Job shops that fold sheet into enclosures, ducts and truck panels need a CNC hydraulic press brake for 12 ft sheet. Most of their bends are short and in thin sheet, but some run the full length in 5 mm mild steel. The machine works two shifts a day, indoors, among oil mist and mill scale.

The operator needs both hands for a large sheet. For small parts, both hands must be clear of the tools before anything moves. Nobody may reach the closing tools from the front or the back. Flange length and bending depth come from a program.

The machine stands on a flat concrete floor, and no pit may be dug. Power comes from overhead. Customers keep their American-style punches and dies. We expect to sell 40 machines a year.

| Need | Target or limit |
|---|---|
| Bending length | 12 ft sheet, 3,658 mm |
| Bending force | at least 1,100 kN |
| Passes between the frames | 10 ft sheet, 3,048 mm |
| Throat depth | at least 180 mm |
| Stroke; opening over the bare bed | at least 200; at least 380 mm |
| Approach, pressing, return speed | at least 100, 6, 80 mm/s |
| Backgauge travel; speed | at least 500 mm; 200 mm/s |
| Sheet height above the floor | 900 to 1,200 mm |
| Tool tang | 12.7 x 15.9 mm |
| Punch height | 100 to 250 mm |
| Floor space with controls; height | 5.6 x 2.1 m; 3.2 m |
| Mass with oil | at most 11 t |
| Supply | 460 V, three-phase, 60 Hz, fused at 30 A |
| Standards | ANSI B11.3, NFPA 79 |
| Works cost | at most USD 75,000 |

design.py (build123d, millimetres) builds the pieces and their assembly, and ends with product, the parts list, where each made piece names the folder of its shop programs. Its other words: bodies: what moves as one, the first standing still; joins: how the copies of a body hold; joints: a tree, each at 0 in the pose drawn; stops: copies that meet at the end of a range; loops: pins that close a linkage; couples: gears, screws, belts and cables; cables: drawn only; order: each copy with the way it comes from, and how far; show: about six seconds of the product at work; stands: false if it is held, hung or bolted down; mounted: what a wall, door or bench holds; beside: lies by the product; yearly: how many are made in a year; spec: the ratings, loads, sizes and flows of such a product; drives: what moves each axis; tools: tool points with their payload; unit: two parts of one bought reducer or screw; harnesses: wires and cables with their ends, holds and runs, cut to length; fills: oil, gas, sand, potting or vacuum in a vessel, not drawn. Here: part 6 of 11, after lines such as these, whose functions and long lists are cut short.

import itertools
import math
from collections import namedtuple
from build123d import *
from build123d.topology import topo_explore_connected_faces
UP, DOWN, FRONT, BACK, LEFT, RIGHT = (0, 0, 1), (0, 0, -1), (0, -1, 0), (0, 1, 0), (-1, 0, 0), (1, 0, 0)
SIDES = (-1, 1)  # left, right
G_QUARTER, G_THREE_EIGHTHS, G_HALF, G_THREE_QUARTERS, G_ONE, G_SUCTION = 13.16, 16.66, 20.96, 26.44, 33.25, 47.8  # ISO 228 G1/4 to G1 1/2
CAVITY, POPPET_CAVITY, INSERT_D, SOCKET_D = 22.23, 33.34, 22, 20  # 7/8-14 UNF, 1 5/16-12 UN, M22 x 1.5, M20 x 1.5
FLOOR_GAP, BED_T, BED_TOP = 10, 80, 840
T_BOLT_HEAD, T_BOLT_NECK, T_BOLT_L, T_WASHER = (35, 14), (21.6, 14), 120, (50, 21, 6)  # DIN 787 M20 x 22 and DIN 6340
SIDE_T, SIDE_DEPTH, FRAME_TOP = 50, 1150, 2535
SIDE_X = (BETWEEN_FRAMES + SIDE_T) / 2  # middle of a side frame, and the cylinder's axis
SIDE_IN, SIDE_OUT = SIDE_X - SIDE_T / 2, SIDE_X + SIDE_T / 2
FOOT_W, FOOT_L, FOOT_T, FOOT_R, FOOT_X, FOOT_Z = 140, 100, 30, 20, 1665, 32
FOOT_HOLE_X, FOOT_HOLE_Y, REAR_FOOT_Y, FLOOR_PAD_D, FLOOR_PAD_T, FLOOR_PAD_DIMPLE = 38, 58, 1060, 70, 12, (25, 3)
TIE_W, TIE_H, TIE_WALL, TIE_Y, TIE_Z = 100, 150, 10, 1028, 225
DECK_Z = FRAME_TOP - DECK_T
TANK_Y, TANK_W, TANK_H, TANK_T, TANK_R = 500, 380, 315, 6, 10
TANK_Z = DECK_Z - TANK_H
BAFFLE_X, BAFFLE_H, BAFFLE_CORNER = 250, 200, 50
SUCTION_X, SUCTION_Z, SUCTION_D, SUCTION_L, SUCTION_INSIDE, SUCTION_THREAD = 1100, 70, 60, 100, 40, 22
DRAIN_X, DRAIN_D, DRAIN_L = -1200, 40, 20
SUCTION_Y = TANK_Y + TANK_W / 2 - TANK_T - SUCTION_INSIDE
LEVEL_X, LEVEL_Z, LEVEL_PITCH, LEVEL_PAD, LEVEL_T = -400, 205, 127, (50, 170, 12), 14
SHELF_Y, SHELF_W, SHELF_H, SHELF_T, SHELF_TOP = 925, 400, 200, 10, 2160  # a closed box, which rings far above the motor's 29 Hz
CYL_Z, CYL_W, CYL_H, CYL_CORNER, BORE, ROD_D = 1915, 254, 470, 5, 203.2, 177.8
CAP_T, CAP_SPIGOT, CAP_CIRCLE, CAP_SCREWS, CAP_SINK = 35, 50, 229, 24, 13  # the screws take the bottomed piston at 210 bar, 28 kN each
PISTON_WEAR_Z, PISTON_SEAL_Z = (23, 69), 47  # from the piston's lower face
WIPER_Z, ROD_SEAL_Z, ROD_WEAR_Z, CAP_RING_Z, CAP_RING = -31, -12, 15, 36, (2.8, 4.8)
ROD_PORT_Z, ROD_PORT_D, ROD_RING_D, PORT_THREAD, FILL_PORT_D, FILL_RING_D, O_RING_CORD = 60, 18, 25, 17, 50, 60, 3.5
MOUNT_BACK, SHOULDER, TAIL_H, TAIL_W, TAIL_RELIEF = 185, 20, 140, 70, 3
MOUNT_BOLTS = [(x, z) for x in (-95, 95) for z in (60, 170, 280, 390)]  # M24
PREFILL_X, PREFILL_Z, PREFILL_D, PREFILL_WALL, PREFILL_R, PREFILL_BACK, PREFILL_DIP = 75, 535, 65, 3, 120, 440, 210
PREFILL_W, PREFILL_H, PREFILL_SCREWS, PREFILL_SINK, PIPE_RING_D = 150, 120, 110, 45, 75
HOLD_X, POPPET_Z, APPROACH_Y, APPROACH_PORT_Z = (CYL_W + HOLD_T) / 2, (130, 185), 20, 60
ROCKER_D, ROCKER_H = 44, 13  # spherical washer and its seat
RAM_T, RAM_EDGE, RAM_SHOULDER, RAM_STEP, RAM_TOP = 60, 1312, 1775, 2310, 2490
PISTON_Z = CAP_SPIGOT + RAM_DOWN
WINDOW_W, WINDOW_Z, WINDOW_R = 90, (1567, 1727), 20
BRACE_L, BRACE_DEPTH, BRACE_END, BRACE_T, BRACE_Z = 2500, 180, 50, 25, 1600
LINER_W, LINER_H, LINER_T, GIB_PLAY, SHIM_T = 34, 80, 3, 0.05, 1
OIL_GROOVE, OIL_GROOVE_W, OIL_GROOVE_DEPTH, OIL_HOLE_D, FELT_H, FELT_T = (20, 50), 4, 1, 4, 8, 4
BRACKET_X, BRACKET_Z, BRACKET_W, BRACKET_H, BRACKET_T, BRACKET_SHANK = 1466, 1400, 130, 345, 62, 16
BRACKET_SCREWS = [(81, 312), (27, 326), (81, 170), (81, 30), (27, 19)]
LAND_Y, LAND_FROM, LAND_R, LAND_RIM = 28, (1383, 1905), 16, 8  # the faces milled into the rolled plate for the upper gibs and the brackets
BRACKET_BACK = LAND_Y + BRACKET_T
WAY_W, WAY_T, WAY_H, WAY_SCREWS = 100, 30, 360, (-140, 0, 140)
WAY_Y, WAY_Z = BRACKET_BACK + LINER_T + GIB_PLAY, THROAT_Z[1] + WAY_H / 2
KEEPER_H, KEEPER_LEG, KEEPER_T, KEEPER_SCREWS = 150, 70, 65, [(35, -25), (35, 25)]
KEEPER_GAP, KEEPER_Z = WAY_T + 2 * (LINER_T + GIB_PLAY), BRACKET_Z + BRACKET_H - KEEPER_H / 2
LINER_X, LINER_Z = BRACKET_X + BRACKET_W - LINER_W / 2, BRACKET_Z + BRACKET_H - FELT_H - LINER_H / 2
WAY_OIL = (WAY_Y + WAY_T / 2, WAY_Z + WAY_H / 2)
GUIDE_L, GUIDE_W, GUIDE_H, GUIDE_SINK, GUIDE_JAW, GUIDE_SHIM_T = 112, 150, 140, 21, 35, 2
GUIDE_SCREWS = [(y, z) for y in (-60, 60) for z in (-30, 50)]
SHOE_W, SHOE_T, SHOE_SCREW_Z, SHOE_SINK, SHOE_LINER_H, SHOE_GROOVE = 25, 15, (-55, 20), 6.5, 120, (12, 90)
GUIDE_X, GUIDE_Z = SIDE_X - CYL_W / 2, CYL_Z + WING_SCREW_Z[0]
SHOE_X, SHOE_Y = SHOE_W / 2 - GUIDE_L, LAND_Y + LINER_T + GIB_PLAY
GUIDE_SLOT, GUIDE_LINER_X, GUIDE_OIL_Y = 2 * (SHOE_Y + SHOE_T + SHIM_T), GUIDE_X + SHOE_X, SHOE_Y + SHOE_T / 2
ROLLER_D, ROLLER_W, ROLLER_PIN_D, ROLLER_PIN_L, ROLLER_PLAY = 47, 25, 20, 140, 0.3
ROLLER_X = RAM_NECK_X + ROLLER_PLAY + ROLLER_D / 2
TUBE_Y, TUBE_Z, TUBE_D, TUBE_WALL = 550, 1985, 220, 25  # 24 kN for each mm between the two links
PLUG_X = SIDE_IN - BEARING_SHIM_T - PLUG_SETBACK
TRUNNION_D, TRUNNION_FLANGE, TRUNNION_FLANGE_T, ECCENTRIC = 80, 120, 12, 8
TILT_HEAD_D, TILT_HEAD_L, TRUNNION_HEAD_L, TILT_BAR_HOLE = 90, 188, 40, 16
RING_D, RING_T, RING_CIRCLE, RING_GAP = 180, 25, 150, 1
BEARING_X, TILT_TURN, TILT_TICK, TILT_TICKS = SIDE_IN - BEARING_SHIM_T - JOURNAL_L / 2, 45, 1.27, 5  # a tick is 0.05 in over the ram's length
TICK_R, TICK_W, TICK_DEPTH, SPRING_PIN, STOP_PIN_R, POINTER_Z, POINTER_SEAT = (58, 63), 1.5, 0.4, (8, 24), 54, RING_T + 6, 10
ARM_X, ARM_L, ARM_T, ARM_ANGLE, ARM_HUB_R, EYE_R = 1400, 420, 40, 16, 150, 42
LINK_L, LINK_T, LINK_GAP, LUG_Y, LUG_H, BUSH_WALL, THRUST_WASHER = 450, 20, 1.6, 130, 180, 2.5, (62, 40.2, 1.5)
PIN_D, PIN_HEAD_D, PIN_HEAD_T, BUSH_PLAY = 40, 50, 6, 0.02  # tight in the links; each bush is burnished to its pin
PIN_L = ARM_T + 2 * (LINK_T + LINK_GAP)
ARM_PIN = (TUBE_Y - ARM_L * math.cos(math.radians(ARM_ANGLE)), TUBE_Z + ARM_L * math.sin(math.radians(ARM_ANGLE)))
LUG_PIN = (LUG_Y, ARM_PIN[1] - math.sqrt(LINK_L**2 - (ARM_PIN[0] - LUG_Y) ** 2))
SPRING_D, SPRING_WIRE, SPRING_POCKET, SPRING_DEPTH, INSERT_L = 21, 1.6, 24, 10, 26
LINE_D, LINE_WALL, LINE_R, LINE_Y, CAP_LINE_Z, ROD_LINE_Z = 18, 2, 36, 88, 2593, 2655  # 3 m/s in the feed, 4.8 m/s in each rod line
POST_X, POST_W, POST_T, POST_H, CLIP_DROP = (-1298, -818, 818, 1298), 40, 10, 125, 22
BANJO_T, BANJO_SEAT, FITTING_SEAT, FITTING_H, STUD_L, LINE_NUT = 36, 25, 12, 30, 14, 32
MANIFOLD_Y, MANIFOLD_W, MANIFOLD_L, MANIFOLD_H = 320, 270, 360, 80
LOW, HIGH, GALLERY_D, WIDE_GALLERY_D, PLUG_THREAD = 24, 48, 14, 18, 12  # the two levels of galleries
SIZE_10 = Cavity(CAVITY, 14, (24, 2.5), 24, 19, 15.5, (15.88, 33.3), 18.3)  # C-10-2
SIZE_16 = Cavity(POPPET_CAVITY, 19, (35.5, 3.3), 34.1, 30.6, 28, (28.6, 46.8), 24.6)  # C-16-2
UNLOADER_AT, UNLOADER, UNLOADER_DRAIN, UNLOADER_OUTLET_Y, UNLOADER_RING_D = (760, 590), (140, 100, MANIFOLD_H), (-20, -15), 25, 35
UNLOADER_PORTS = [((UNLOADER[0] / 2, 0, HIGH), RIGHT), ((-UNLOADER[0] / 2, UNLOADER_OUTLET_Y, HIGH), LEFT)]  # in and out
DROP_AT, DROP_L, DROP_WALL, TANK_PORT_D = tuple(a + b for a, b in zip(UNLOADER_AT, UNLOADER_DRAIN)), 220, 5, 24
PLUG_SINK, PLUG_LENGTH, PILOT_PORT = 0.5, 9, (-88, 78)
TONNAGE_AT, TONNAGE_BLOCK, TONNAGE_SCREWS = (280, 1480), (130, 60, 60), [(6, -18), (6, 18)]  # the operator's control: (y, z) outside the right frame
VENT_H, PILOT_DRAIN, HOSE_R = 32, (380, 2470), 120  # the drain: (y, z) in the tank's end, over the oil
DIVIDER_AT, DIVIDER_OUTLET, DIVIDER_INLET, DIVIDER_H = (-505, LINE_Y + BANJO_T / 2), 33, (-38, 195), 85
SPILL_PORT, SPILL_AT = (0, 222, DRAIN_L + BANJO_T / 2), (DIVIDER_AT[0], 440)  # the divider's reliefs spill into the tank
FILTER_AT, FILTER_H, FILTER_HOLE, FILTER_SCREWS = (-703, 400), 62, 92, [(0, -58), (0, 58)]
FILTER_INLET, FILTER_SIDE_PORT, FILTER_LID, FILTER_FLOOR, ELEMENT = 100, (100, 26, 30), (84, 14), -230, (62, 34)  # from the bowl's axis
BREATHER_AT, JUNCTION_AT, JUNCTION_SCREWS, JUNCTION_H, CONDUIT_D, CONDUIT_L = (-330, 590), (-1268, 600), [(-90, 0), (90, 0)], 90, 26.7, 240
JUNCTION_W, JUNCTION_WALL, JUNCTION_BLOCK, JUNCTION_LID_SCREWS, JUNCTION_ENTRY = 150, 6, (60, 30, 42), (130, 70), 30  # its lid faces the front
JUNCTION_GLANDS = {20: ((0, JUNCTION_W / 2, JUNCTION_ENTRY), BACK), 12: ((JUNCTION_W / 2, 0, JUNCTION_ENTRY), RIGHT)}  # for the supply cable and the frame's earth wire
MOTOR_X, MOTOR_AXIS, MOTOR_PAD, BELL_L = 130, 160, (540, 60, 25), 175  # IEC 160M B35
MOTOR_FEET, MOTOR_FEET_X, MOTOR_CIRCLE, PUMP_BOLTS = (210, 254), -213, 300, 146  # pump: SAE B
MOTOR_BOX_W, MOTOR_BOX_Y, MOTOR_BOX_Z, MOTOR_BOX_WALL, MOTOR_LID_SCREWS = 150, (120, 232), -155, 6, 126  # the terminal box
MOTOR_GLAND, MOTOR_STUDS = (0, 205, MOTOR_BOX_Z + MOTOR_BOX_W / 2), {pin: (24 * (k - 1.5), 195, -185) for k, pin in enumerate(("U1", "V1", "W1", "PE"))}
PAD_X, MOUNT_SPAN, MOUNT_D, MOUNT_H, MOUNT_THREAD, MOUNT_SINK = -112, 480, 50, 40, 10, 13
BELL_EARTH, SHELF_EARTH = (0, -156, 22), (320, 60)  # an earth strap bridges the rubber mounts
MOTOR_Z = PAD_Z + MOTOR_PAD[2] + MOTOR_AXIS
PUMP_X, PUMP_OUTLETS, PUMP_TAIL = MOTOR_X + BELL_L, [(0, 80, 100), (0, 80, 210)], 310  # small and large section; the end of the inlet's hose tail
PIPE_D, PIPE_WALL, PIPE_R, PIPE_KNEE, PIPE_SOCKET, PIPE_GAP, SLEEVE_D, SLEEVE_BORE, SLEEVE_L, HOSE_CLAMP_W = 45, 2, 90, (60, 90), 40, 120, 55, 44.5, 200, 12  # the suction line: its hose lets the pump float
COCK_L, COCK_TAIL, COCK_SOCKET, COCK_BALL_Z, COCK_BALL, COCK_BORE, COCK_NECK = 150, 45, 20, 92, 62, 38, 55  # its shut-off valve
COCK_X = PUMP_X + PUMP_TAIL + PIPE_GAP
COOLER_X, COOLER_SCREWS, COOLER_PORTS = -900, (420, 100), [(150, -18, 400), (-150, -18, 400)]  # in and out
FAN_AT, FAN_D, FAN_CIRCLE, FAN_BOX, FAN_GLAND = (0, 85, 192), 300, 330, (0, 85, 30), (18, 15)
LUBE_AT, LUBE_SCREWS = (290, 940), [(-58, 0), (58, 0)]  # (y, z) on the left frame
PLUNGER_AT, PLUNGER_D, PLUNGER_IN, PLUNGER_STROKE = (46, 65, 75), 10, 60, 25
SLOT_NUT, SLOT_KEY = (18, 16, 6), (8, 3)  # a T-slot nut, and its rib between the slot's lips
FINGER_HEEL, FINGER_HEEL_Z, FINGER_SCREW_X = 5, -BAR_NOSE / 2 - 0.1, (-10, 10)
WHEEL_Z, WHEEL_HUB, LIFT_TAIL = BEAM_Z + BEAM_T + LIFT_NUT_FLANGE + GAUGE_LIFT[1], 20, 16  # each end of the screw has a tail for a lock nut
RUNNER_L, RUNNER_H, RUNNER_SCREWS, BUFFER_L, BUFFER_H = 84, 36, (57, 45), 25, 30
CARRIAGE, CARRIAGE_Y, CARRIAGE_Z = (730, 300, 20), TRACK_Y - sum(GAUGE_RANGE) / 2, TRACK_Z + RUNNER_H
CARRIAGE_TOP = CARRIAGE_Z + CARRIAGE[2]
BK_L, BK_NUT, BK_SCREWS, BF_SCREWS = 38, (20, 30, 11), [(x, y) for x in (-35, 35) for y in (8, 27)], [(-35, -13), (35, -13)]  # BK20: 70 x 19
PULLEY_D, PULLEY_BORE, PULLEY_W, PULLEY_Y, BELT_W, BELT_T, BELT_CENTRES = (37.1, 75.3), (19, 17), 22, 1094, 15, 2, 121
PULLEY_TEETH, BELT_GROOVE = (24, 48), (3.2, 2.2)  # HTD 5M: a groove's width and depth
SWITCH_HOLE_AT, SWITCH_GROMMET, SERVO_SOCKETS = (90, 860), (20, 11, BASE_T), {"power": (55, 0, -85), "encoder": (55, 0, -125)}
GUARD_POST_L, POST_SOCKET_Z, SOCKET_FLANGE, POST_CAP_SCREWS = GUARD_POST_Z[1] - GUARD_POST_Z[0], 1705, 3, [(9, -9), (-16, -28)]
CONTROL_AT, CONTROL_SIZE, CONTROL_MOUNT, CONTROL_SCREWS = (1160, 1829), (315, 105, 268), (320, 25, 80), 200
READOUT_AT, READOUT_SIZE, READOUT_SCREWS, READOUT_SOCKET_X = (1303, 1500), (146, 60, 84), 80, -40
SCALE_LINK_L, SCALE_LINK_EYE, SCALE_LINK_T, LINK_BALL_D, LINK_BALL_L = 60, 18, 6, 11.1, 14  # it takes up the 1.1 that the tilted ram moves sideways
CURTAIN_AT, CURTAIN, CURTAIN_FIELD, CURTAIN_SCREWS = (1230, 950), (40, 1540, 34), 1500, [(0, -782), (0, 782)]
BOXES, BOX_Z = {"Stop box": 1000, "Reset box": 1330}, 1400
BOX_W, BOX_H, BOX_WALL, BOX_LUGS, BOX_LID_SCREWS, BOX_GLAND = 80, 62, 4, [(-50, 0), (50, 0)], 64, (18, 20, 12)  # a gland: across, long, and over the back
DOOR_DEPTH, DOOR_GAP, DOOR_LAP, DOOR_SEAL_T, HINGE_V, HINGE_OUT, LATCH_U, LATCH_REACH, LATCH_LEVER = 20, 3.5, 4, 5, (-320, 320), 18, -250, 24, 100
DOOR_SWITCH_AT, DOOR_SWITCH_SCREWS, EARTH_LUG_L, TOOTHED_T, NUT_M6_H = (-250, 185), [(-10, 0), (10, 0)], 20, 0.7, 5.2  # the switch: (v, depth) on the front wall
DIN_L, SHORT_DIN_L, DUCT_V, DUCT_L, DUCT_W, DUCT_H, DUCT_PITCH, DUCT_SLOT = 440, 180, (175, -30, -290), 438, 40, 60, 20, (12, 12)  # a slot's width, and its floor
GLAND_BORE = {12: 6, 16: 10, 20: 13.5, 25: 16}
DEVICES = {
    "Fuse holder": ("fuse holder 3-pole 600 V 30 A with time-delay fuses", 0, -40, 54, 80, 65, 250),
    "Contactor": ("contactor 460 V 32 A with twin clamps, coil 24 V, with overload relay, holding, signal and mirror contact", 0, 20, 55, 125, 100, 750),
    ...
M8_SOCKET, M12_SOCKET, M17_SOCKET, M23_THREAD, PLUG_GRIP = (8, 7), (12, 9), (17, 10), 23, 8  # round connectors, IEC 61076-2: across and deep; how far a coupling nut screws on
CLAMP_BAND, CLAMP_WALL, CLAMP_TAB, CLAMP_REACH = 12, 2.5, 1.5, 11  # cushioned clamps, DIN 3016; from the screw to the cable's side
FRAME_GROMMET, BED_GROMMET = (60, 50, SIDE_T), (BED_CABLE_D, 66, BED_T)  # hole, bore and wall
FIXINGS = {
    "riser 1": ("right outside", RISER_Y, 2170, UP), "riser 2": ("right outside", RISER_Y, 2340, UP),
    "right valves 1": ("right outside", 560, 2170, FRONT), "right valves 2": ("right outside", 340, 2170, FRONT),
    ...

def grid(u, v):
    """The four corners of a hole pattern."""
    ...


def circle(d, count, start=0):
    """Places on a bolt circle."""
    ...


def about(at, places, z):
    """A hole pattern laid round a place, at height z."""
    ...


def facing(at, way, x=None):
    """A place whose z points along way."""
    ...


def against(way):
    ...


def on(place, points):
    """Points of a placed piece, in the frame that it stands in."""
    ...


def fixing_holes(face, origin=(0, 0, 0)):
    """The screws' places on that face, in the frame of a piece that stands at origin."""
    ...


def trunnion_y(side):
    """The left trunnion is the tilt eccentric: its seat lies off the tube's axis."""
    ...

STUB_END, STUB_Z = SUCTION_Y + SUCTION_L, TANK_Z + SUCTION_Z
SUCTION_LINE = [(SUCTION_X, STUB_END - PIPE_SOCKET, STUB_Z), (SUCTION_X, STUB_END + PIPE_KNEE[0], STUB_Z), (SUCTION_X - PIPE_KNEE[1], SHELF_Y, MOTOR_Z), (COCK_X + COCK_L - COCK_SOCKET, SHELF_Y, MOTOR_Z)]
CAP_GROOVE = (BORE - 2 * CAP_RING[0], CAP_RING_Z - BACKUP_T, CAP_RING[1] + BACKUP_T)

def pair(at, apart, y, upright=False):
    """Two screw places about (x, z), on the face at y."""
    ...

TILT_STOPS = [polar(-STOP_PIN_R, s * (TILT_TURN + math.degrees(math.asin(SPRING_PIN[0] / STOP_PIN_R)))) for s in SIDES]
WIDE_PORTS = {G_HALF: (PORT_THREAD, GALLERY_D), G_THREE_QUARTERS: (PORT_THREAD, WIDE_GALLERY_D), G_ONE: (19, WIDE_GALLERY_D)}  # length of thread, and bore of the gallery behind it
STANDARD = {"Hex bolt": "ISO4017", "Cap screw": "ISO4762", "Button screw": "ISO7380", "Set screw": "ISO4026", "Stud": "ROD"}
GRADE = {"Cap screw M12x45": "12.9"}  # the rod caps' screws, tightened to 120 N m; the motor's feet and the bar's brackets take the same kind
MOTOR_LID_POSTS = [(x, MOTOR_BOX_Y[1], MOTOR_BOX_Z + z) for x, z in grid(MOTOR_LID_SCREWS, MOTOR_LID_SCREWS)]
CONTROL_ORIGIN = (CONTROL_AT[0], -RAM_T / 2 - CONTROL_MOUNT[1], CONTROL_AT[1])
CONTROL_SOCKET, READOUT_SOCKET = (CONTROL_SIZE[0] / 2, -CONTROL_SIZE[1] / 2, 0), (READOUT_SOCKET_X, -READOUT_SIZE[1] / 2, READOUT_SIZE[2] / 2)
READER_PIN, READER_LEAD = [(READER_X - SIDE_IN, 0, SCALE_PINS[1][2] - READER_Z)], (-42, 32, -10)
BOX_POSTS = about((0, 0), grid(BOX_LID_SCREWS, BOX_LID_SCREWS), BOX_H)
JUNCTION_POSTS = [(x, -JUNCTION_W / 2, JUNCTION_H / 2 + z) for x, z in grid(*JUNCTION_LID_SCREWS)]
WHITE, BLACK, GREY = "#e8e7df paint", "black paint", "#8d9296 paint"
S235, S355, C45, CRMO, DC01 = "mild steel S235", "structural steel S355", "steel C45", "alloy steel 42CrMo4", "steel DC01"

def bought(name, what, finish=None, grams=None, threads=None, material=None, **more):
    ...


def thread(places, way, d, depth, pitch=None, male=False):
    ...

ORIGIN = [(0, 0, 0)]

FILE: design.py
bought("Rod seal", "rod seal 7 in, polyurethane with backup ring", "black rubber", 55, material="rubber PU")
bought("Rod wiper", "rod wiper 7 in, polyurethane", "black rubber", 22, material="rubber PU")
bought("Piston wear band", "guide tape 15 x 1.5 x 625, filled PTFE", "#6b4a2b plastic", 35, material="PTFE", flexible=True)
bought("Rod wear band", "guide tape 15 x 1.5 x 555, filled PTFE", "#6b4a2b plastic", 32, material="PTFE", flexible=True)
bought("Guide roller", "yoke track roller 20 x 47 x 25", "steel", 250)
bought("Tube bearing outer", "spherical plain bearing GE 60 UK, PTFE-lined, 60 x 90 x 44", "steel", 480)
bought("Tube bearing inner", "spherical plain bearing GE 60 UK, PTFE-lined, 60 x 90 x 44", "steel", 580)
bought("Thrust washer", "PTFE-lined thrust washer 40 x 62 x 1.5", "bronze", 23)
bought("Clamp insert", "key-locking threaded insert M16 in M22x1.5", "steel", 35, thread(ORIGIN, UP, 16, INSERT_L) + thread(ORIGIN, UP, INSERT_D, INSERT_L, male=True))
bought("Oil fitting", "compression fitting M6 for 4 mm oil tube", "brass", 9, thread(ORIGIN, DOWN, 6, 6, male=True))
bought("Oil bar", "oil junction bar with three metering outlets", "brass", 260)
bought("Link bush", "PTFE-lined plain bush 40 x 45 x 40", "bronze", 100)
bought("Clamp spring", "compression spring 1.6 x 21, free length 20", "steel", 4, material="spring steel")
bought("T-bolt", f"T-slot bolt DIN 787 M20 x 22 x {T_BOLT_L}", "blackened steel", 440, thread([(0, 0, T_BOLT_L)], DOWN, 20, 70, 2.5, True))
bought("T-bolt washer", "heavy washer DIN 6340 21", "blackened steel", 75)
bought("Magnet", "MAGNET 25x3")
bought("Screw key", "parallel key 5 x 5 x 18", "steel", 4)
for name, what, holes in (("Slot nut", "T-slot nut 8, M6", [0]), ("Double slot nut", "double T-slot nut 8, M6 at 20", FINGER_SCREW_X)):
    bought(name, what, "zinc steel", 15 * len(holes), thread([(x, 0, SLOT_KEY[1]) for x in holes], DOWN, 6, SLOT_KEY[1] + SLOT_NUT[2]), C45)

bought("Tube fitting", "straight cutting-ring fitting 18L G1/2, 315 bar", "zinc steel", 140, thread(ORIGIN, DOWN, G_HALF, 14, 1.814, True))
bought("Return fitting", "straight cutting-ring fitting 25S G1", "zinc steel", 330, thread(ORIGIN, DOWN, G_ONE, 14, 2.309, True))
bought("Bypass check", "check valve fitting 25S G1, opens at 3 bar", "zinc steel", 600, thread(ORIGIN, DOWN, G_ONE, STUD_L, male=True))
bought("Flow regulator", "in-line pressure-compensated flow regulator 58 l/min, 22L G3/4", "zinc steel", 650, thread(ORIGIN, DOWN, G_THREE_QUARTERS, STUD_L, male=True))
bought("Approach elbow", "long adjustable cutting-ring elbow 22L G3/4", "zinc steel", 420, thread(ORIGIN, DOWN, G_THREE_QUARTERS, STUD_L, male=True))
bought("Banjo", "banjo body with cutting ring 18L, 315 bar", "zinc steel", 280)
bought("Banjo bolt", "hollow banjo bolt G1/2", "zinc steel", 120, thread([(0, 0, -BANJO_T)], DOWN, G_HALF, 13, 1.814, True))
bought("Drain plug", "magnetic drain plug G1/2", "zinc steel", 80, thread(ORIGIN, DOWN, G_HALF, 14, 1.814, True))
bought("Tube clip", "one-hole tube clip 18", "zinc steel", 18)
for side, hand in zip(SIDES, ("left", "right")):
    bought(f"Prefill valve {hand}", f"pilot-operated prefill valve NG50 315 bar, {hand} hand", "dark grey paint", 20000,
           thread([(0, 0, PREFILL_H)], DOWN, G_HALF, 15) + thread([(side * PILOT_PORT[0], PILOT_PORT[1], PREFILL_H)], DOWN, G_QUARTER, PLUG_THREAD)
           + thread([(side * PREFILL_W / 2, APPROACH_Y, APPROACH_PORT_Z)], (-side, 0, 0), G_THREE_QUARTERS, PORT_THREAD))
bought("Pipe O-ring", f"ORING {PIPE_RING_D}x{O_RING_CORD}")
bought("Pilot fitting", "hose end DN6 G1/4", "zinc steel", 45, thread(ORIGIN, DOWN, G_QUARTER, PLUG_LENGTH, male=True))
for name, size, grams in (("Pressure gauge", 40, 150), ("Tonnage gauge", 63, 260)):
    bought(name, f"pressure gauge {size}, 0 to 250 bar, with G3/8 snubber", "chrome", grams, thread(ORIGIN, DOWN, G_THREE_EIGHTHS, PLUG_LENGTH, male=True))
PORT_PLUGS = {G_QUARTER: "Small port plug", G_THREE_EIGHTHS: "Large port plug", G_HALF: "Wide port plug"}
for (size, name), port in zip(PORT_PLUGS.items(), ("G1/4", "G3/8", "G1/2")):
    bought(name, f"socket plug DIN 906 {port}, sealant coated", "zinc steel", round(size**2 / 20), thread([(0, 0, -PLUG_SINK)], DOWN, size, PLUG_LENGTH, male=True))
bought("Directional valve", "4/3 solenoid valve NG10 315 bar 24 V 38 W, with spool position switch", GREY, 5500)
bought("Low-speed valve", "low-speed solenoid valve NG6 315 bar 24 V 30 W, with flow regulator 21 l/min", "dark grey paint", 1900)
bought("Decompression valve", "normally open soft-shift solenoid valve NG6 315 bar 24 V 30 W, with spool position switch", "dark grey paint", 1900)
CARTRIDGE_THREAD, POPPET_THREAD = (thread([(0, 0, -size.seat[1])], DOWN, size.thread, size.threaded - size.seat[1] - 2, male=True) for size in (SIZE_10, SIZE_16))
PILOT_UNIT = "pilot relief cartridge 20 to 200 bar with self-locking knob"
for name, what in (("Counterbalance valve", "leak-free counterbalance cartridge 45 bar"), ("Safety valve", "direct-acting leak-free relief cartridge, set to 120 bar and sealed"),
                   ("Relief valve", "relief cartridge 210 bar"), ("Tonnage pilot", PILOT_UNIT)):
    bought(name, f"{what}, 7/8-14", "blackened steel", 200, CARTRIDGE_THREAD)
bought("Approach valve", "normally shut cartridge solenoid seat valve, tight both ways, with position switch, 150 l/min 240 bar 24 V 20 W, 1 5/16-12", "blackened steel", 800, POPPET_THREAD)
bought("Rod port O-ring", f"ORING {ROD_RING_D}x{O_RING_CORD}")
bought("Unloading valve", "hi-lo unloading valve 315 bar, set to 60 bar, with check and vent solenoid 24 V 20 W", "dark grey paint", 8000,
       [row for at, face in UNLOADER_PORTS for row in thread([at], against(face), G_ONE, WIDE_PORTS[G_ONE][0])])
bought("Outlet O-ring", f"ORING {UNLOADER_RING_D}x{O_RING_CORD}")
bought("Tonnage knob", f"{PILOT_UNIT}, 7/8-14", "black plastic", 55)
bought("Tonnage valve", "ventable relief cartridge 210 bar, 7/8-14", "blackened steel", 200, CARTRIDGE_THREAD + thread([(0, 0, VENT_H)], DOWN, G_QUARTER, PLUG_THREAD))
bought("Flow divider", "two-section gear flow divider 250 bar with outlet reliefs 210 bar", "aluminium", 9000, thread([(*DIVIDER_INLET, DIVIDER_H)], DOWN, G_HALF, 15) + thread([SPILL_PORT], FRONT, G_HALF, 15)
       + thread([(s * DIVIDER_OUTLET, 0, CAP_LINE_Z - FRAME_TOP) for s in SIDES], BACK, G_HALF, 15, 1.814))
bought("Return filter", "tank-top return filter housing with bypass and indicator", "aluminium", 2000, thread([(FILTER_INLET, 0, FILTER_H)], DOWN, G_ONE, 19) + thread([FILTER_SIDE_PORT], FRONT, G_HALF, PORT_THREAD)
       + thread([(0, 0, FILTER_H)], DOWN, FILTER_LID[0], FILTER_LID[1] + 3, 2))
bought("Filter lid", "screw lid M84x2 with seal, for the return line housing", "aluminium", 350, thread(ORIGIN, DOWN, *FILTER_LID, 2, True))
bought("Filter element", "hydraulic filter element 10 micron", "#d8cfae plastic", 380)
bought("Breather", "filler breather G1", "chrome", 200, thread(ORIGIN, DOWN, G_ONE, 16, 2.309, True))
bought("Oil switch", "level and temperature switch G1, 24 V", "brass", 220, thread(ORIGIN, DOWN, G_ONE, 16, male=True))
bought("Strainer", "suction strainer G1 1/2", "zinc steel", 500, thread(ORIGIN, DOWN, G_SUCTION, 18, 2.309, True))
bought("Level gauge", "oil level gauge 127 with thermometer and seals", "aluminium", 200)
bought("Level bolt", "hollow banjo bolt M10", "zinc steel", 22, thread([(0, 0, -LEVEL_T)], DOWN, 10, LEVEL_PAD[2], male=True))
MOTOR_UNIT, PUMP_UNIT = "motor IEC 160M B35 460 V 11 kW 1760 rpm", "double vane pump SAE B, 16 + 34 cm3, 210 bar"
bought("Motor", MOTOR_UNIT, "dark grey paint", 97800, thread([MOTOR_GLAND], DOWN, 20, MOTOR_BOX_WALL, 1.5) + thread(MOTOR_LID_POSTS, FRONT, 5, 16))
bought("Motor lid", "lid with gasket for the terminal box, frame 160", "dark grey paint", 200)
bought("Motor shaft", MOTOR_UNIT, "steel", 2000)
bought("Motor mount", f"anti-vibration mount {MOUNT_D} x {MOUNT_H}, M10 stud and socket, oil-resistant, 130 N/mm", "black rubber", 170,
       thread(ORIGIN, DOWN, 10, MOUNT_THREAD, male=True) + thread([(0, 0, MOUNT_H)], DOWN, 10, MOUNT_THREAD))
bought("Pump", PUMP_UNIT, "dark grey paint", 23000, thread(PUMP_OUTLETS[:1], FRONT, G_HALF, PORT_THREAD) + thread(PUMP_OUTLETS[1:], FRONT, G_ONE, PORT_THREAD))
bought("Pump shaft", PUMP_UNIT, "steel", 300)
bought("Suction sleeve", f"suction hose 1 3/4 in, SAE 100R4, {SLEEVE_L} long", "black rubber", 240, material="rubber NBR")
COCK_UNIT = "three-piece ball valve DN40 with weld socket, hose tail and lockable lever"
bought("Suction valve", COCK_UNIT, "zinc steel", 2100, material=S235)
bought("Suction lever", COCK_UNIT, "steel", 650)
bought("Hose clamp", "worm-drive hose clamp 40 to 60", "zinc steel", 25)
bought("Coupling", "jaw coupling 38 with spider, keyed bores 42 and 22.23", "steel", 2400)
bought("Bell housing", "bell housing IEC 160 to SAE B", "aluminium", 6500,
       thread([BELL_EARTH], DOWN, 6, 14) + thread(about((0, 0), circle(MOTOR_CIRCLE, 4, 45), 0), UP, 16, 22) + thread(about((0, 0), circle(PUMP_BOLTS, 2), BELL_L), DOWN, 12, 22))
bought("Oil cooler", "air-to-oil heat exchanger with cowl", BLACK, 11500,
       thread(COOLER_PORTS, DOWN, G_HALF, PORT_THREAD) + thread([(x, FAN_AT[1], FAN_AT[2] + z) for x, z in circle(FAN_CIRCLE, 4, 45)], FRONT, 6, 15))
FAN_UNIT = "fan motor with axial impeller 300 and guard, 230 V 120 W 1650 rpm"
bought("Fan motor", FAN_UNIT, BLACK, 2800)
bought("Fan impeller", FAN_UNIT, "black plastic", 700)
LUBE_UNIT = "one-shot hand lubricator 0.5 l, spring return"
bought("Lubricator", LUBE_UNIT, "white plastic", 1320)
bought("Lubricator handle", LUBE_UNIT, "black plastic", 80)

RAIL_UNIT, SCREW_UNIT, LIFT_UNIT, SERVO_UNIT = "linear guide 25 x 860 with two flange blocks", "ball screw 25 x 10 with flange nut", "lead screw Tr20x4 with bronze flange nut", "servo motor 80, 230 V 750 W 2.4 N m, with encoder"
bought("Linear rail", RAIL_UNIT, "steel", 2760)
bought("Runner block", RAIL_UNIT, "steel", 590, thread(about((0, 0), grid(*RUNNER_SCREWS), RUNNER_H), DOWN, 8, 14))
bought("Buffer", "end buffer, polyurethane on a steel core", "black plastic", 120)
bought("Ball screw", SCREW_UNIT, "steel", 3700, thread([(0, 0, BK_L - 2)], UP, 20, 17, 1, True))
bought("Ball nut", SCREW_UNIT, "steel", 500)
for name, grams in (("Fixed bearing", 1150), ("Fixed bearing inner", 100)):
    bought(name, "support bearing unit BK20", "blackened steel", grams)
bought("Bearing nut", "self-locking bearing lock nut M20x1", "blackened steel", 45, thread(ORIGIN, UP, 20, BK_NUT[2], 1))
bought("Floating bearing", "support bearing unit BF20", "blackened steel", 800)
for name, teeth, d, bore, grams in zip(("Motor pulley", "Screw pulley"), PULLEY_TEETH, PULLEY_D, PULLEY_BORE, (60, 260)):
    bought(name, f"timing pulley {teeth}-5M-15, keyed bore {bore}", "aluminium", grams, thread([(d / 2, 0, PULLEY_W / 2)], LEFT, 5, (d - bore) / 2))
bought("Belt", "timing belt 425-5M-15", "black rubber", 25, material="rubber")
bought("Servo", SERVO_UNIT, BLACK, 2700)
bought("Servo shaft", SERVO_UNIT, "steel", 200)
bought("Post bush", "flanged linear bush LMF50L", "steel", 3900)
bought("Lift screw", LIFT_UNIT, "steel", 600, thread([(0, 0, -CARRIAGE[2])], DOWN, 12, LIFT_TAIL, male=True)
       + thread([(0, 0, WHEEL_Z - CARRIAGE_TOP + WHEEL_HUB + LIFT_TAIL)], DOWN, 12, LIFT_TAIL + 3, male=True))
bought("Lift nut", LIFT_UNIT, "bronze", 280)
bought("Lift bush", "flanged bronze bush 12 x 16 x 22", "bronze", 22)
bought("Handwheel", "handwheel 100 with steel hub, keyed bore 12", "black plastic", 160)
bought("Home switch", "inductive proximity switch 24 V", "#d9a400 plastic", 120)

LASER_UNIT, CONTROL_UNIT, PANEL_UNIT, SCALE_UNIT = "laser guard heads 24 V with aiming mounts", "two-axis CNC gauge control 24 V 30 W", "laser guard operator panel 24 V", "sealed linear scale 5 V with guided reader, 320 travel"
bought("Laser mount", LASER_UNIT, BLACK, 250)
bought("Laser transmitter", LASER_UNIT, WHITE, 700)
bought("Laser receiver", LASER_UNIT, WHITE, 750)
bought("Post socket", "bulkhead connector M17, 8-pole 24 V, M20x1.5, with lead", "black plastic", 25,
       thread(ORIGIN, DOWN, SOCKET_D, 6, male=True) + thread([(0, 0, SOCKET_FLANGE)], UP, M17_SOCKET[0], PLUG_GRIP, 1, True))
bought("Round plug", "cable plug M17, 8-pole, with strain relief", "black plastic", 35, thread(ORIGIN, UP, M17_SOCKET[0], PLUG_GRIP, 1))
bought("Control plug", "angled cable plug M23, 17-pole, screened, with strain relief", "black plastic", 110, thread(ORIGIN, UP, M23_THREAD, PLUG_GRIP, 1))
for name, (hole, bore, wall), grams in (("Frame grommet", FRAME_GROMMET, 55), ("Bed grommet", BED_GROMMET, 110), ("Gauge grommet", SWITCH_GROMMET, 3)):
    bought(name, f"sleeve grommet {bore} for a hole of {hole} x {wall}", "black rubber", grams, material="rubber NBR")
bought("Grommet", "grommet 6 for a hole of 10", "black rubber", 1, material="rubber EPDM")
bought("Base grommet", "grommet 26 for a hole of 32", "black rubber", 4, material="rubber EPDM")
bought("Cord grip", "snap-in strain relief bushing for a cable of 10 and a hole of 20", "black plastic", 6, material="PA6")
bought("Post sleeve", "spacer sleeve 9 x 14 x 22", "zinc steel", 16)
bought("Control case", CONTROL_UNIT, "#2442b4 paint", 4200, thread(pair((0, 0), CONTROL_SCREWS, 0), FRONT, 8, 18) + thread([CONTROL_SOCKET], RIGHT, M23_THREAD, PLUG_GRIP, 1, True)
       + thread(fixing_holes("control case", CONTROL_ORIGIN), DOWN, 6, 10))
bought("Control keypad", CONTROL_UNIT, "#a9a9a6 plastic", 700)
bought("Control display", CONTROL_UNIT, "#3a0d14 plastic", 20)
bought("Guard panel", PANEL_UNIT, "#c9cac5 plastic", 450, thread(pair((0, 0), READOUT_SCREWS, 0), FRONT, 6, 13) + thread([READOUT_SOCKET], UP, M17_SOCKET[0], PLUG_GRIP, 1, True))
bought("Guard display", PANEL_UNIT, "#4b6355 plastic", 10)
bought("Key holder", "magnetic tool pocket", "#b4b4b0 paint", 350)
bought("Paper bar", "magnetic drawing holder 305", "black plastic", 300)
bought("Linear scale", SCALE_UNIT, GREY, 900)
bought("Scale reader", SCALE_UNIT, BLACK, 150, thread(READER_PIN, RIGHT, 5, 15))
for name, grams in (("Scale link", 55), ("Scale link ball", 5)):
    bought(name, f"ball link 5 x {SCALE_LINK_L}, PTFE-lined and preloaded", "steel", grams)
bought("Limit rail", "aluminium profile 30 x 16, slot 8, 400 long", "dark grey paint", 330, material="aluminium 6063-T6")
bought("Ram sensor", "inductive proximity sensor 24 V, range 8", "black plastic", 70)
BUTTON_THREAD = thread(ORIGIN, DOWN, 30, 14, 1.5, True)
for name, what, colour in (("Palm button", "palm push button switch 30 mm 24 V, spring return", "black"),
                           ("Stop button", "emergency stop button switch 30 mm 24 V, latching, pull to release, two positive-opening contacts", "#c0281e"),
                           ("Ram-up button", "push button switch 30 mm 24 V, spring return", "#d9c24a"),
                           ("Start button", "green push button switch 30 mm 24 V, spring return", "#2e8b3d"),
                           ("Reset button", "blue push button switch 30 mm 24 V, spring return", "#2456b4")):
    bought(name, what, "chrome", 110, BUTTON_THREAD)
    bought(f"{name} head", what, f"{colour} plastic", 25)
KEY_UNIT = "key-operated selector switch 30 mm 24 V, with detents"
bought("Key selector", KEY_UNIT, "chrome", 130, BUTTON_THREAD)
bought("Key selector head", KEY_UNIT, "brass", 40)
bought("Button nut", "panel nut M30x1.5", "zinc steel", 12, thread(ORIGIN, UP, 30, 5, 1.5))
for name, colour in zip(BOXES, ("#d9b400 paint", GREY)):
    what = f"die-cast enclosure {BOX_W} x {BOX_W}, IP65, with one 30 mm hole and an M12 gland"
    bought(name, what, colour, 330, thread(BOX_POSTS, DOWN, 5, 16))
    bought(f"{name} lid", what, colour, 30)
bought("Terminal strip", "terminal block, 12 ways, 300 V 10 A", "grey plastic", 55, material="PA6 V0")
bought("Foot switch", "hooded foot switch 24 V, spring return", "#a3281e paint", 2600)
bought("Pedal", "hooded foot switch 24 V, spring return", BLACK, 250)
bought("Junction box", "junction box 600 V 41 A with terminals", GREY, 1350, thread([(0, 0, JUNCTION_H)], DOWN, CONDUIT_D, 16, 1.814) + thread(JUNCTION_POSTS, BACK, 5, 16)
       + [row for size, (at, way) in JUNCTION_GLANDS.items() for row in thread([at], against(way), size, JUNCTION_WALL, 1.5)])
bought("Junction box lid", "lid with gasket 150 x 90", GREY, 150)
bought("Valve box", "junction box with twelve M12 sockets and trunk cable, 24 V 12 A", "black plastic", 450)
bought("Supply conduit", "rigid conduit nipple 3/4 in", "white paint", 380, thread(ORIGIN, UP, CONDUIT_D, 16, 1.814, True))
CLAMP_SIZES = sorted({row[4] for row in FIXINGS.values() if len(row) > 4})
for size in CLAMP_SIZES:
    bought(f"Cable clamp {size}", f"cushioned cable clamp DIN 3016, {size} x {CLAMP_BAND}", "zinc steel", 4 + size // 2)
bought("Notch grommet", "slide-in grommet 9.6 for a notch of 24 x 12 x 3", "black rubber", 4, material="rubber NBR")
bought("Edge guard", "self-adhesive edge guard 66 x 3, 110 long", "black plastic", 28, material="PVC")
bought("Tie mount", "screw-on cable tie mount M6, for ties of 4.8", "black plastic", 4, material="PA6-GF30")
for size in GLAND_BORE:
    bought(f"Gland M{size}", f"cable gland M{size}x1.5", "black plastic", 15, thread(ORIGIN, DOWN, size, 10, 1.5, True))
    bought(f"Gland nut M{size}", f"gland lock nut M{size}x1.5", "black plastic", 3, thread(ORIGIN, UP, size, 5, 1.5))
bought("Reducing gland M20", "cable gland M20x1.5 with reducing seal, 5 to 10", "black plastic", 15, thread(ORIGIN, DOWN, 20, 10, 1.5, True))
bought("Guard spacer", "spacer sleeve 5.3 x 10 x 40", "zinc steel", 18)
bought("Panel nut", "panel nut M22x1.5", "zinc steel", 8, thread(ORIGIN, UP, 22, 5, 1.5))
bought("Panel spacer", "spacer sleeve 9 x 20 x 12", "zinc steel", 23)
bought("DIN rail", "DIN rail 35 x 7.5 x 440", "zinc steel", 150)
bought("Short DIN rail", f"DIN rail 35 x 7.5 x {SHORT_DIN_L}", "zinc steel", 60)
bought("Wire duct", f"slotted wire duct 40 x 60 x {DUCT_L}", "grey plastic", 170)
bought("Riser duct", "slotted wire duct 30 x 60 x 525", "grey plastic", 170)
bought("Riser cover", "snap-on duct cover 30 x 525", "grey plastic", 42, material="PVC")
bought("Duct cover", f"snap-on duct cover 40 x {DUCT_L}", "grey plastic", 45, material="PVC")
for name, device in DEVICES.items():
    bought(name, device[0], "#d9b400 plastic" if name in ("Stroke controller", "Safety relay", "Guard controller") else "grey plastic", device[6], material="PA6 V0")
bought("Transformer", "control transformer 460 V to 230 V 1500 VA", "dark grey paint", 14000)
bought("Servo drive", "servo drive 230 V 750 W", "black plastic", 1500)
ISOLATOR_UNIT, HINGE_UNIT, LATCH_UNIT = "lockable rotary isolator switch 600 V 40 A", "weld-on steel hinge 80", "key-locked quarter-turn latch with L-handle"
bought("Isolator", ISOLATOR_UNIT, "grey plastic", 350, thread(ORIGIN, UP, 22, 12, 1.5, True))
bought("Isolator handle", ISOLATOR_UNIT, "#c0281e plastic", 40)
bought("Hinge pin half", HINGE_UNIT, WHITE, 100, material=S235)
bought("Hinge door half", HINGE_UNIT, WHITE, 70, material=S235)
bought("Latch housing", LATCH_UNIT, "chrome", 40, thread(ORIGIN, DOWN, 22, 18, 1.5, True))
bought("Latch knob", LATCH_UNIT, "chrome", 200, thread([(0, 0, -LATCH_REACH - 3.5)], UP, 5, 11))
bought("Latch cam", "ramped latch cam 44", "zinc steel", 42)
bought("Earth lug", "ring terminal M6 for 6 mm2", "copper", 4, material="copper")
bought("Earth bar", "earth terminal bar, twelve ways", "brass", 210, material="brass C360")
bought("Filter fan", "cabinet fan 92 with louvre and mat, 24 V 5 W", "grey plastic", 260)
bought("Outlet louvre", "cabinet outlet louvre 92 with mat", "grey plastic", 90)
bought("Door switch", "inductive safety interlock switch 24 V", "#d9b400 plastic", 90, thread(about((0, 0), DOOR_SWITCH_SCREWS, 0), UP, 5, 10))
for name in ("sender", "receiver"):
    bought(f"Curtain {name}", f"type 4 safety light curtain {name} 24 V, resolution 14, field {CURTAIN_FIELD}", "#d9b400 paint", 2300)


# ================================================================ Where each copy goes, in the order of assembly
PLACES, BODIES, JOINS, STEPS = {}, {"frame": []}, [], [[]]


def copy(name, at=(0, 0, 0), body="frame"):
    """Places one copy and gives its name."""
    PLACES.setdefault(name, []).append(at if isinstance(at, Location) else Pos(*at))
    label = f"{name}-{len(PLACES[name])}"
    BODIES.setdefault(body, []).append(label)
    return label


def step(copies, way=None, travel=0, **how):
    STEPS[-1].append({"put": copies, **({"from": list(way), "travel": travel} if way else {}), **how})
    return copies


def put(name, at=(0, 0, 0), way=None, travel=0, body="frame", **how):
    return step([copy(name, at, body)], way, travel, **how)[0]


def each(name, places, way, travel, body="frame", then=None):
    """Copies whose z points the way that they come from; then: their further way out of the machine."""
    copies = [copy(name, facing(at, way), body) for at in places]
    return step(copies, path=[list(Vector(way) * travel), *then]) if then else step(copies, way, travel)


def screws(kind, d, length, places, way, body="frame", then=None):
    name = f"{kind} M{d}x{length}"
    bought(name, f"{STANDARD[kind]} M{d}x{length} {GRADE.get(name, '')}".strip())
    return each(name, places, way, length + 2, body, then)


def join(kind, one, *others):
    JOINS.extend([one, other, kind] for other in others)
    return one


def lock(fasteners, holders):
    """What turns or shakes gets medium-strength threadlocker, which a spanner undoes: glue"""
    for fastener, holder in zip(fasteners, holders):
        join("glue", fastener, holder)


def aside():
    """What follows is built on the bench, until bring()."""
    STEPS.append([])


def bring(group, way=None, travel=0, **how):
    steps = STEPS.pop()
    STEPS[-1].append({"group": group, "steps": steps})
    step([f"@{group}"], way, travel, **how)


def flipped(side, x, y, z):
    """The place of a piece that is turned over for the left side."""
    return Pos(side * x, y, z) * Rot(0, 0 if side > 0 else 180, 0)


HAND, OUT, IN = {-1: "left", 1: "right"}, {-1: LEFT, 1: RIGHT}, {-1: RIGHT, 1: LEFT}
LEVEL_PLACE = facing((LEVEL_X, TANK_Y + TANK_W / 2, TANK_Z + LEVEL_Z), BACK)

COCK_PLACE = facing((COCK_X, SHELF_Y, MOTOR_Z), RIGHT)
COCK_BALL_PLACE = COCK_PLACE * Pos(0, 0, COCK_BALL_Z)


def fit_frame():
    bed = put("Bed")
    sides = [join("weld", put(f"Side frame {HAND[s]}", (s * SIDE_X, 0, 0), BACK, 100), bed) for s in SIDES]
    join("weld", put("Bed table", (0, 0, BED_TOP), FRONT, 200), bed, *sides)
    join("weld", put("Cross tie", (0, TIE_Y, TIE_Z), BACK, 250), *sides)
    mounts = [join("weld", put(f"Mount plate {HAND[s]}", (s * SIDE_X, 0, CYL_Z), FRONT, 150), side) for s, side in zip(SIDES, sides)]
    crown = join("weld", put("Crown plate", (0, CYL_W / 2, DECK_Z), UP, 400), *mounts)
    tank = join("weld", put("Tank", (0, TANK_Y, TANK_Z), UP, 400), *sides)
    join("weld", put("Tank baffle", (BAFFLE_X, TANK_Y, TANK_Z + TANK_T), UP, 400), tank)
    stub = join("weld", put("Suction stub", facing((SUCTION_X, SUCTION_Y, STUB_Z), BACK), BACK, 80), tank)
    pipe = join("weld", put("Suction pipe", SUCTION_LINE[0], BACK, 80), stub)
    body, _ = step([copy("Suction valve", COCK_PLACE), copy("Suction lever", COCK_BALL_PLACE, "suction lever")], LEFT, 40)
    join("weld", body, pipe)
    join("weld", put("Drain boss", facing((DRAIN_X, TANK_Y, TANK_Z), DOWN), DOWN, 50), tank)
    join("weld", put("Level pad", LEVEL_PLACE, BACK, 50), tank)
    for s, mount in zip(SIDES, mounts):
        join("weld", put("Prefill pipe", (s * (SIDE_X - PREFILL_X), CYL_W / 2 - SHOULDER, CYL_Z + PREFILL_Z), path=[[0, 210, 0], [0, 0, 400]]), tank, mount)
    aside()
    deck = join("weld", put("Deck", (0, 0, FRAME_TOP)), tank, crown, *sides)
    join("weld", deck, put("Drop pipe", facing((*DROP_AT, DECK_Z), DOWN), DOWN, 20), put("Drain boss", (*SPILL_AT, FRAME_TOP), UP, 20))
    bring("deck", UP, 300)
    join("weld", put("Motor shelf", (0, SHELF_Y, SHELF_TOP - SHELF_H / 2), BACK, 500), *sides)
    for x in POST_X:
        join("weld", put("Tube post", (x, LINE_Y - LINE_D / 2, FRAME_TOP), UP, 50), deck)
    z = FOOT_Z + FOOT_T / 2
    feet = [(flipped(s, FOOT_X, -BED_T / 2, z), FRONT, bed) for s in SIDES]
    feet += [(Pos(s * SIDE_OUT, REAR_FOOT_Y, z) * Rot(0, 0, s * 90), OUT[s], side) for s, side in zip(SIDES, sides)]
    for at, way, plate in feet:
        join("weld", put("Foot", at, way, 50), plate)
    jacks, anchors = ([on(at, [(s * FOOT_HOLE_X, -FOOT_HOLE_Y, 0)])[0][:2] for at, _, _ in feet] for s in SIDES)
    each("Nut M24", about((0, 0), jacks, FOOT_Z + FOOT_T), UP, 40)
    screws("Hex bolt", 24, 80, about((0, 0), jacks, FLOOR_PAD_T - FLOOR_PAD_DIMPLE[1] + 80), UP)
    step([copy("Floor pad", (*at, 0)) for at in jacks], DOWN, 20)
    screws("Stud", 20, 90, about((0, 0), anchors, 90), UP)  # anchors, drawn from the floor up
    each("Washer M20", about((0, 0), anchors, FOOT_Z + FOOT_T), UP, 40)
    each("Lock nut M20", about((0, 0), anchors, FOOT_Z + FOOT_T + 3), UP, 40)
    for s in SIDES:
        put("Way", flipped(s, SIDE_X, WAY_Y, WAY_Z), FRONT, 150)
    screws("Cap screw", 16, 40, [(s * SIDE_X, WAY_Y + 17, WAY_Z + z) for s in SIDES for z in WAY_SCREWS], FRONT)
    each("Oil fitting", [(s * LINER_X, *WAY_OIL) for s in SIDES], UP, 10)


def fit_torque_tube():
    body, toward_pin = "torque tube", (0, ARM_PIN[0] - TUBE_Y, ARM_PIN[1] - TUBE_Z)
    aside()
    tube = put("Torque tube", facing((0, TUBE_Y, TUBE_Z), RIGHT), body=body)
    arms = [join("weld", put("Torque arm", facing((s * ARM_X, TUBE_Y, TUBE_Z), RIGHT, toward_pin), OUT[s], 260, body), tube) for s in SIDES]
    mouths = [(s * PLUG_X, TUBE_Y, TUBE_Z) for s in SIDES]
    plugs = [join("weld", put("Tube plug", facing(at, OUT[s]), OUT[s], 100, body), tube) for s, at in zip(SIDES, mouths)]
    inner, journal = {}, dict(zip(SIDES, ("eccentric", "frame")))
    for s, arm, plug in zip(SIDES, arms, plugs):
        at = facing((s * BEARING_X, TUBE_Y, TUBE_Z), OUT[s])
        outer, inner[s] = step([copy("Tube bearing outer", at, body), copy("Tube bearing inner", at, journal[s])], OUT[s], 80)
        join("press", outer, plug)
        join("press", put("Link bush", facing((s * ARM_X - ARM_T / 2, *ARM_PIN), RIGHT), OUT[s], 60, body), arm)
    bring("torque tube", path=[[0, 0, -300], [0, 1200, 0]])
    for s, name, keeper in zip(SIDES, ("Tilt eccentric", "Trunnion"), ("Tilt ring", "Trunnion ring")):
        at = facing((s * SIDE_OUT, trunnion_y(s), TUBE_Z), OUT[s])
        put("Bearing shim", facing((s * SIDE_IN, TUBE_Y, TUBE_Z), IN[s]), body=journal[s], path=[[0, 0, -200], [0, 700, 0]])
        pivot = join("press", put(name, at, OUT[s], 130, journal[s]), inner[s])
        keeper = put(keeper, at, OUT[s], 200)
        screws("Hex bolt", 12, 45, on(at, about((0, 0), circle(RING_CIRCLE, 4, 45), RING_T)), OUT[s])
        if s < 0:
            join("press", keeper, *each("Spring pin", on(at, about((0, 0), TILT_STOPS, TRUNNION_FLANGE_T + 1)), LEFT, 30))
            join("press", pivot, *each("Spring pin", on(at, [(POINTER_SEAT - TILT_HEAD_D / 2, 0, POINTER_Z)]), FRONT, 30, journal[s]))
        else:
            join("clamp", pivot, keeper)  # the ring squeezes the flange against the frame


def fit_cylinders():
    for s in SIDES:
        x, piston, body = s * SIDE_X, CYL_Z + PISTON_Z, f"{HAND[s]} piston"
        aside()
        put("Piston", (x, 0, piston), body=body)
        put("Piston seal", (x, 0, piston + PISTON_SEAL_Z), UP, 60, body)
        for z in PISTON_WEAR_Z:
            put("Piston wear band", (x, 0, piston + z), body=body, in_place="wound")
        piston_steps = STEPS.pop()
        aside()
        put("Rod cap", (x, 0, CYL_Z))
        put("Rod seal", (x, 0, CYL_Z + ROD_SEAL_Z), DOWN, 50)
        put("Rod wiper", (x, 0, CYL_Z + WIPER_Z), DOWN, 30)
        put("Rod wear band", (x, 0, CYL_Z + ROD_WEAR_Z), in_place="wound")
        put("Cap back-up ring", (x, 0, CYL_Z + CAP_GROOVE[1]), UP, 30)
        put("Cap O-ring", (x, 0, CYL_Z + CAP_RING_Z + CAP_RING[1] / 2), UP, 30)
        cap_steps = STEPS.pop()
        STEPS[-1] += [{"group": f"{HAND[s]} piston", "steps": piston_steps}, {"group": f"{HAND[s]} cap", "steps": cap_steps}]
        aside()
        put(f"Cylinder body {HAND[s]}", (x, 0, CYL_Z))
        step([f"@{HAND[s]} piston"], DOWN, 420)
        step([f"@{HAND[s]} cap"], DOWN, 220)
        screws("Cap screw", 12, 45, about((x, 0), circle(CAP_CIRCLE, CAP_SCREWS), CYL_Z - CAP_T + CAP_SINK), DOWN)
        bring(f"{HAND[s]} cylinder", FRONT, 350)
        screws("Hex bolt", 24, 100, [(x + u, MOUNT_BACK, CYL_Z + z) for u, z in MOUNT_BOLTS], BACK)


def fit_liner(kind, carrier, seat, way, travel, body="frame"):
    """A liner between two felt wipers, bonded to its carrier; it runs toward the seat's +y."""
    height = {"Gib": LINER_H, "Guide": SHOE_LINER_H}[kind]
    strip = put(f"{kind} liner", seat * Pos(0, LINER_T / 2, 0), way, travel, body)
    wipers = step([copy(f"{kind} wiper", seat * Pos(0, 0, s * (height + FELT_H) / 2), body) for s in SIDES], way, travel)
    join("glue", carrier, strip, *wipers)


def fit_guide(s):
    """The upper gibs and the edge roller of one side."""
    at = Pos(s * GUIDE_X, 0, GUIDE_Z) * Rot(0, 0, 0 if s > 0 else 180)
    aside()
    guide = put("Guide block", at)
    for face, jaw, way in zip(SIDES, ("front", "rear"), (FRONT, BACK)):
        seat = Pos(s * GUIDE_LINER_X, face * SHOE_Y, GUIDE_Z) * Rot(0, 0, 0 if face < 0 else 180)
        aside()
        fit_liner("Guide", put("Guide shoe", seat), seat, against(way), 20)
        each("Oil fitting", [(s * GUIDE_LINER_X, face * GUIDE_OIL_Y, GUIDE_Z + GUIDE_H / 2)], UP, 10)
        put("Shoe shim", seat * Pos(0, -SHOE_T, 0), way, 20)
        bring(f"{HAND[s]} {jaw} shoe", UP, GUIDE_H + 10)
        screws("Cap screw", 6, 30, [(s * GUIDE_LINER_X, face * (GUIDE_W / 2 - SHOE_SINK), GUIDE_Z + z) for z in SHOE_SCREW_Z], way)
    put("Guide roller", facing((s * ROLLER_X, -ROLLER_W / 2, GUIDE_Z), BACK), UP, 120, f"{HAND[s]} roller")
    join("press", put("Roller pin", facing((s * ROLLER_X, -ROLLER_PIN_L / 2, GUIDE_Z), BACK), FRONT, 160), guide)
    put("Guide shim", at, OUT[s], 20)
    bring(f"{HAND[s]} guide", path=[[0, 0, 400], [0, -300, 0]])
    screws("Cap screw", 12, 110, [(s * (GUIDE_X - GUIDE_L + GUIDE_SINK), y, GUIDE_Z + z) for y, z in GUIDE_SCREWS], IN[s], then=[[-s * 25, 0, 0], [0, 0, 700]])


def fit_ram():
    back = RAM_T / 2
    step([copy("Spherical seat", (s * SIDE_X, 0, RAM_SHOULDER), "ram") for s in SIDES], DOWN, 40)
    aside()
    ram = put("Ram", body="ram")
    join("weld", put("Ram brace", (0, back, BRACE_Z), BACK, 50, "ram"), ram)
    lugs = [join("weld", put("Ram lug", (s * ARM_X, *LUG_PIN), BACK, 50, "ram"), ram) for s in SIDES]
    for s, lug in zip(SIDES, lugs):
        join("press", put("Link bush", facing((s * ARM_X - ARM_T / 2, *LUG_PIN), RIGHT), OUT[s], 60, "ram"), lug)
        bracket = put(f"Gib bracket {HAND[s]}", (s * BRACKET_X, LAND_Y, BRACKET_Z), BACK, 150, "ram")
        screws("Cap screw", 16, 100, [(s * (BRACKET_X + x), BRACKET_BACK - 17, BRACKET_Z + z) for x, z in BRACKET_SCREWS], BACK, "ram")
        fit_liner("Gib", bracket, Pos(s * LINER_X, BRACKET_BACK, LINER_Z), BACK, 100, "ram")
    bring("ram", FRONT, 500)
    into_window = [[0, 0, -112], [0, -150, 0]]
    for k, s in enumerate(SIDES, 1):
        body = f"{HAND[s]} piston"
        for name in ("Washer seat", "Spherical washer"):
            put(name, facing((s * SIDE_X, 0, WINDOW_Z[1]), DOWN), body=body, path=into_window)
        lock(screws("Hex bolt", 24, 110, [(s * SIDE_X, 0, WINDOW_Z[1] - ROCKER_H)], DOWN, body, then=into_window[1:]), [f"Piston-{k}"])
    for s in SIDES:
        fit_guide(s)
        # split link: thrust washers locate it on the ram, and it floats endwise on the torque arm
        body, down_link = f"{HAND[s]} link", (0, LUG_PIN[0] - ARM_PIN[0], LUG_PIN[1] - ARM_PIN[1])
        links = []
        for face in SIDES:
            links.append(put("Link", facing((s * ARM_X + face * (PIN_L - LINK_T) / 2, *ARM_PIN), RIGHT, down_link), BACK, 200, body))
            put("Thrust washer", facing((s * ARM_X + face * (PIN_L / 2 - LINK_T), *LUG_PIN), IN[face]), BACK, 100, body)
        pins = step([copy("Link pin", facing((s * ARM_X, *at), OUT[s]), body) for at in (ARM_PIN, LUG_PIN)], IN[s], 100)
        for pin in pins:
            join("press", pin, *links)  # it slides in chilled, and grips both links as it warms
        each("Pin cap", [(s * (ARM_X + PIN_L / 2), *at) for at in (ARM_PIN, LUG_PIN)], OUT[s], 15, body)
        lock(screws("Hex bolt", 10, 20, [(s * (ARM_X + PIN_L / 2 + PIN_HEAD_T), *at) for at in (ARM_PIN, LUG_PIN)], OUT[s], body), pins)
        # lower gib
        put("Gib shim", flipped(s, BRACKET_X, BRACKET_BACK, KEEPER_Z), BACK, 1100, "ram")
        aside()
        keeper = put("Gib keeper", flipped(s, BRACKET_X, BRACKET_BACK, KEEPER_Z), body="ram")
        fit_liner("Gib", keeper, Pos(s * LINER_X, BRACKET_BACK + KEEPER_GAP, LINER_Z) * Rot(0, 0, 180), FRONT, 60, "ram")
        bring(f"{HAND[s]} keeper", BACK, 1100)
        screws("Hex bolt", 16, 90, [(s * (BRACKET_X + x), BRACKET_BACK + KEEPER_T, KEEPER_Z + z) for x, z in KEEPER_SCREWS], BACK, "ram")


MOTOR_AT = facing((MOTOR_X, SHELF_Y, MOTOR_Z), RIGHT)
PUMP_AT = MOTOR_AT * Pos(0, 0, BELL_L)
MANIFOLD_PLACE = Pos(0, MANIFOLD_Y, FRAME_TOP)
LUBRICATOR_AT = facing((-SIDE_OUT, *LUBE_AT), LEFT, FRONT)
PLUNGER_PLACE = LUBRICATOR_AT * facing(PLUNGER_AT, RIGHT)
TONNAGE_PLACE = facing((SIDE_OUT, *TONNAGE_AT), RIGHT)
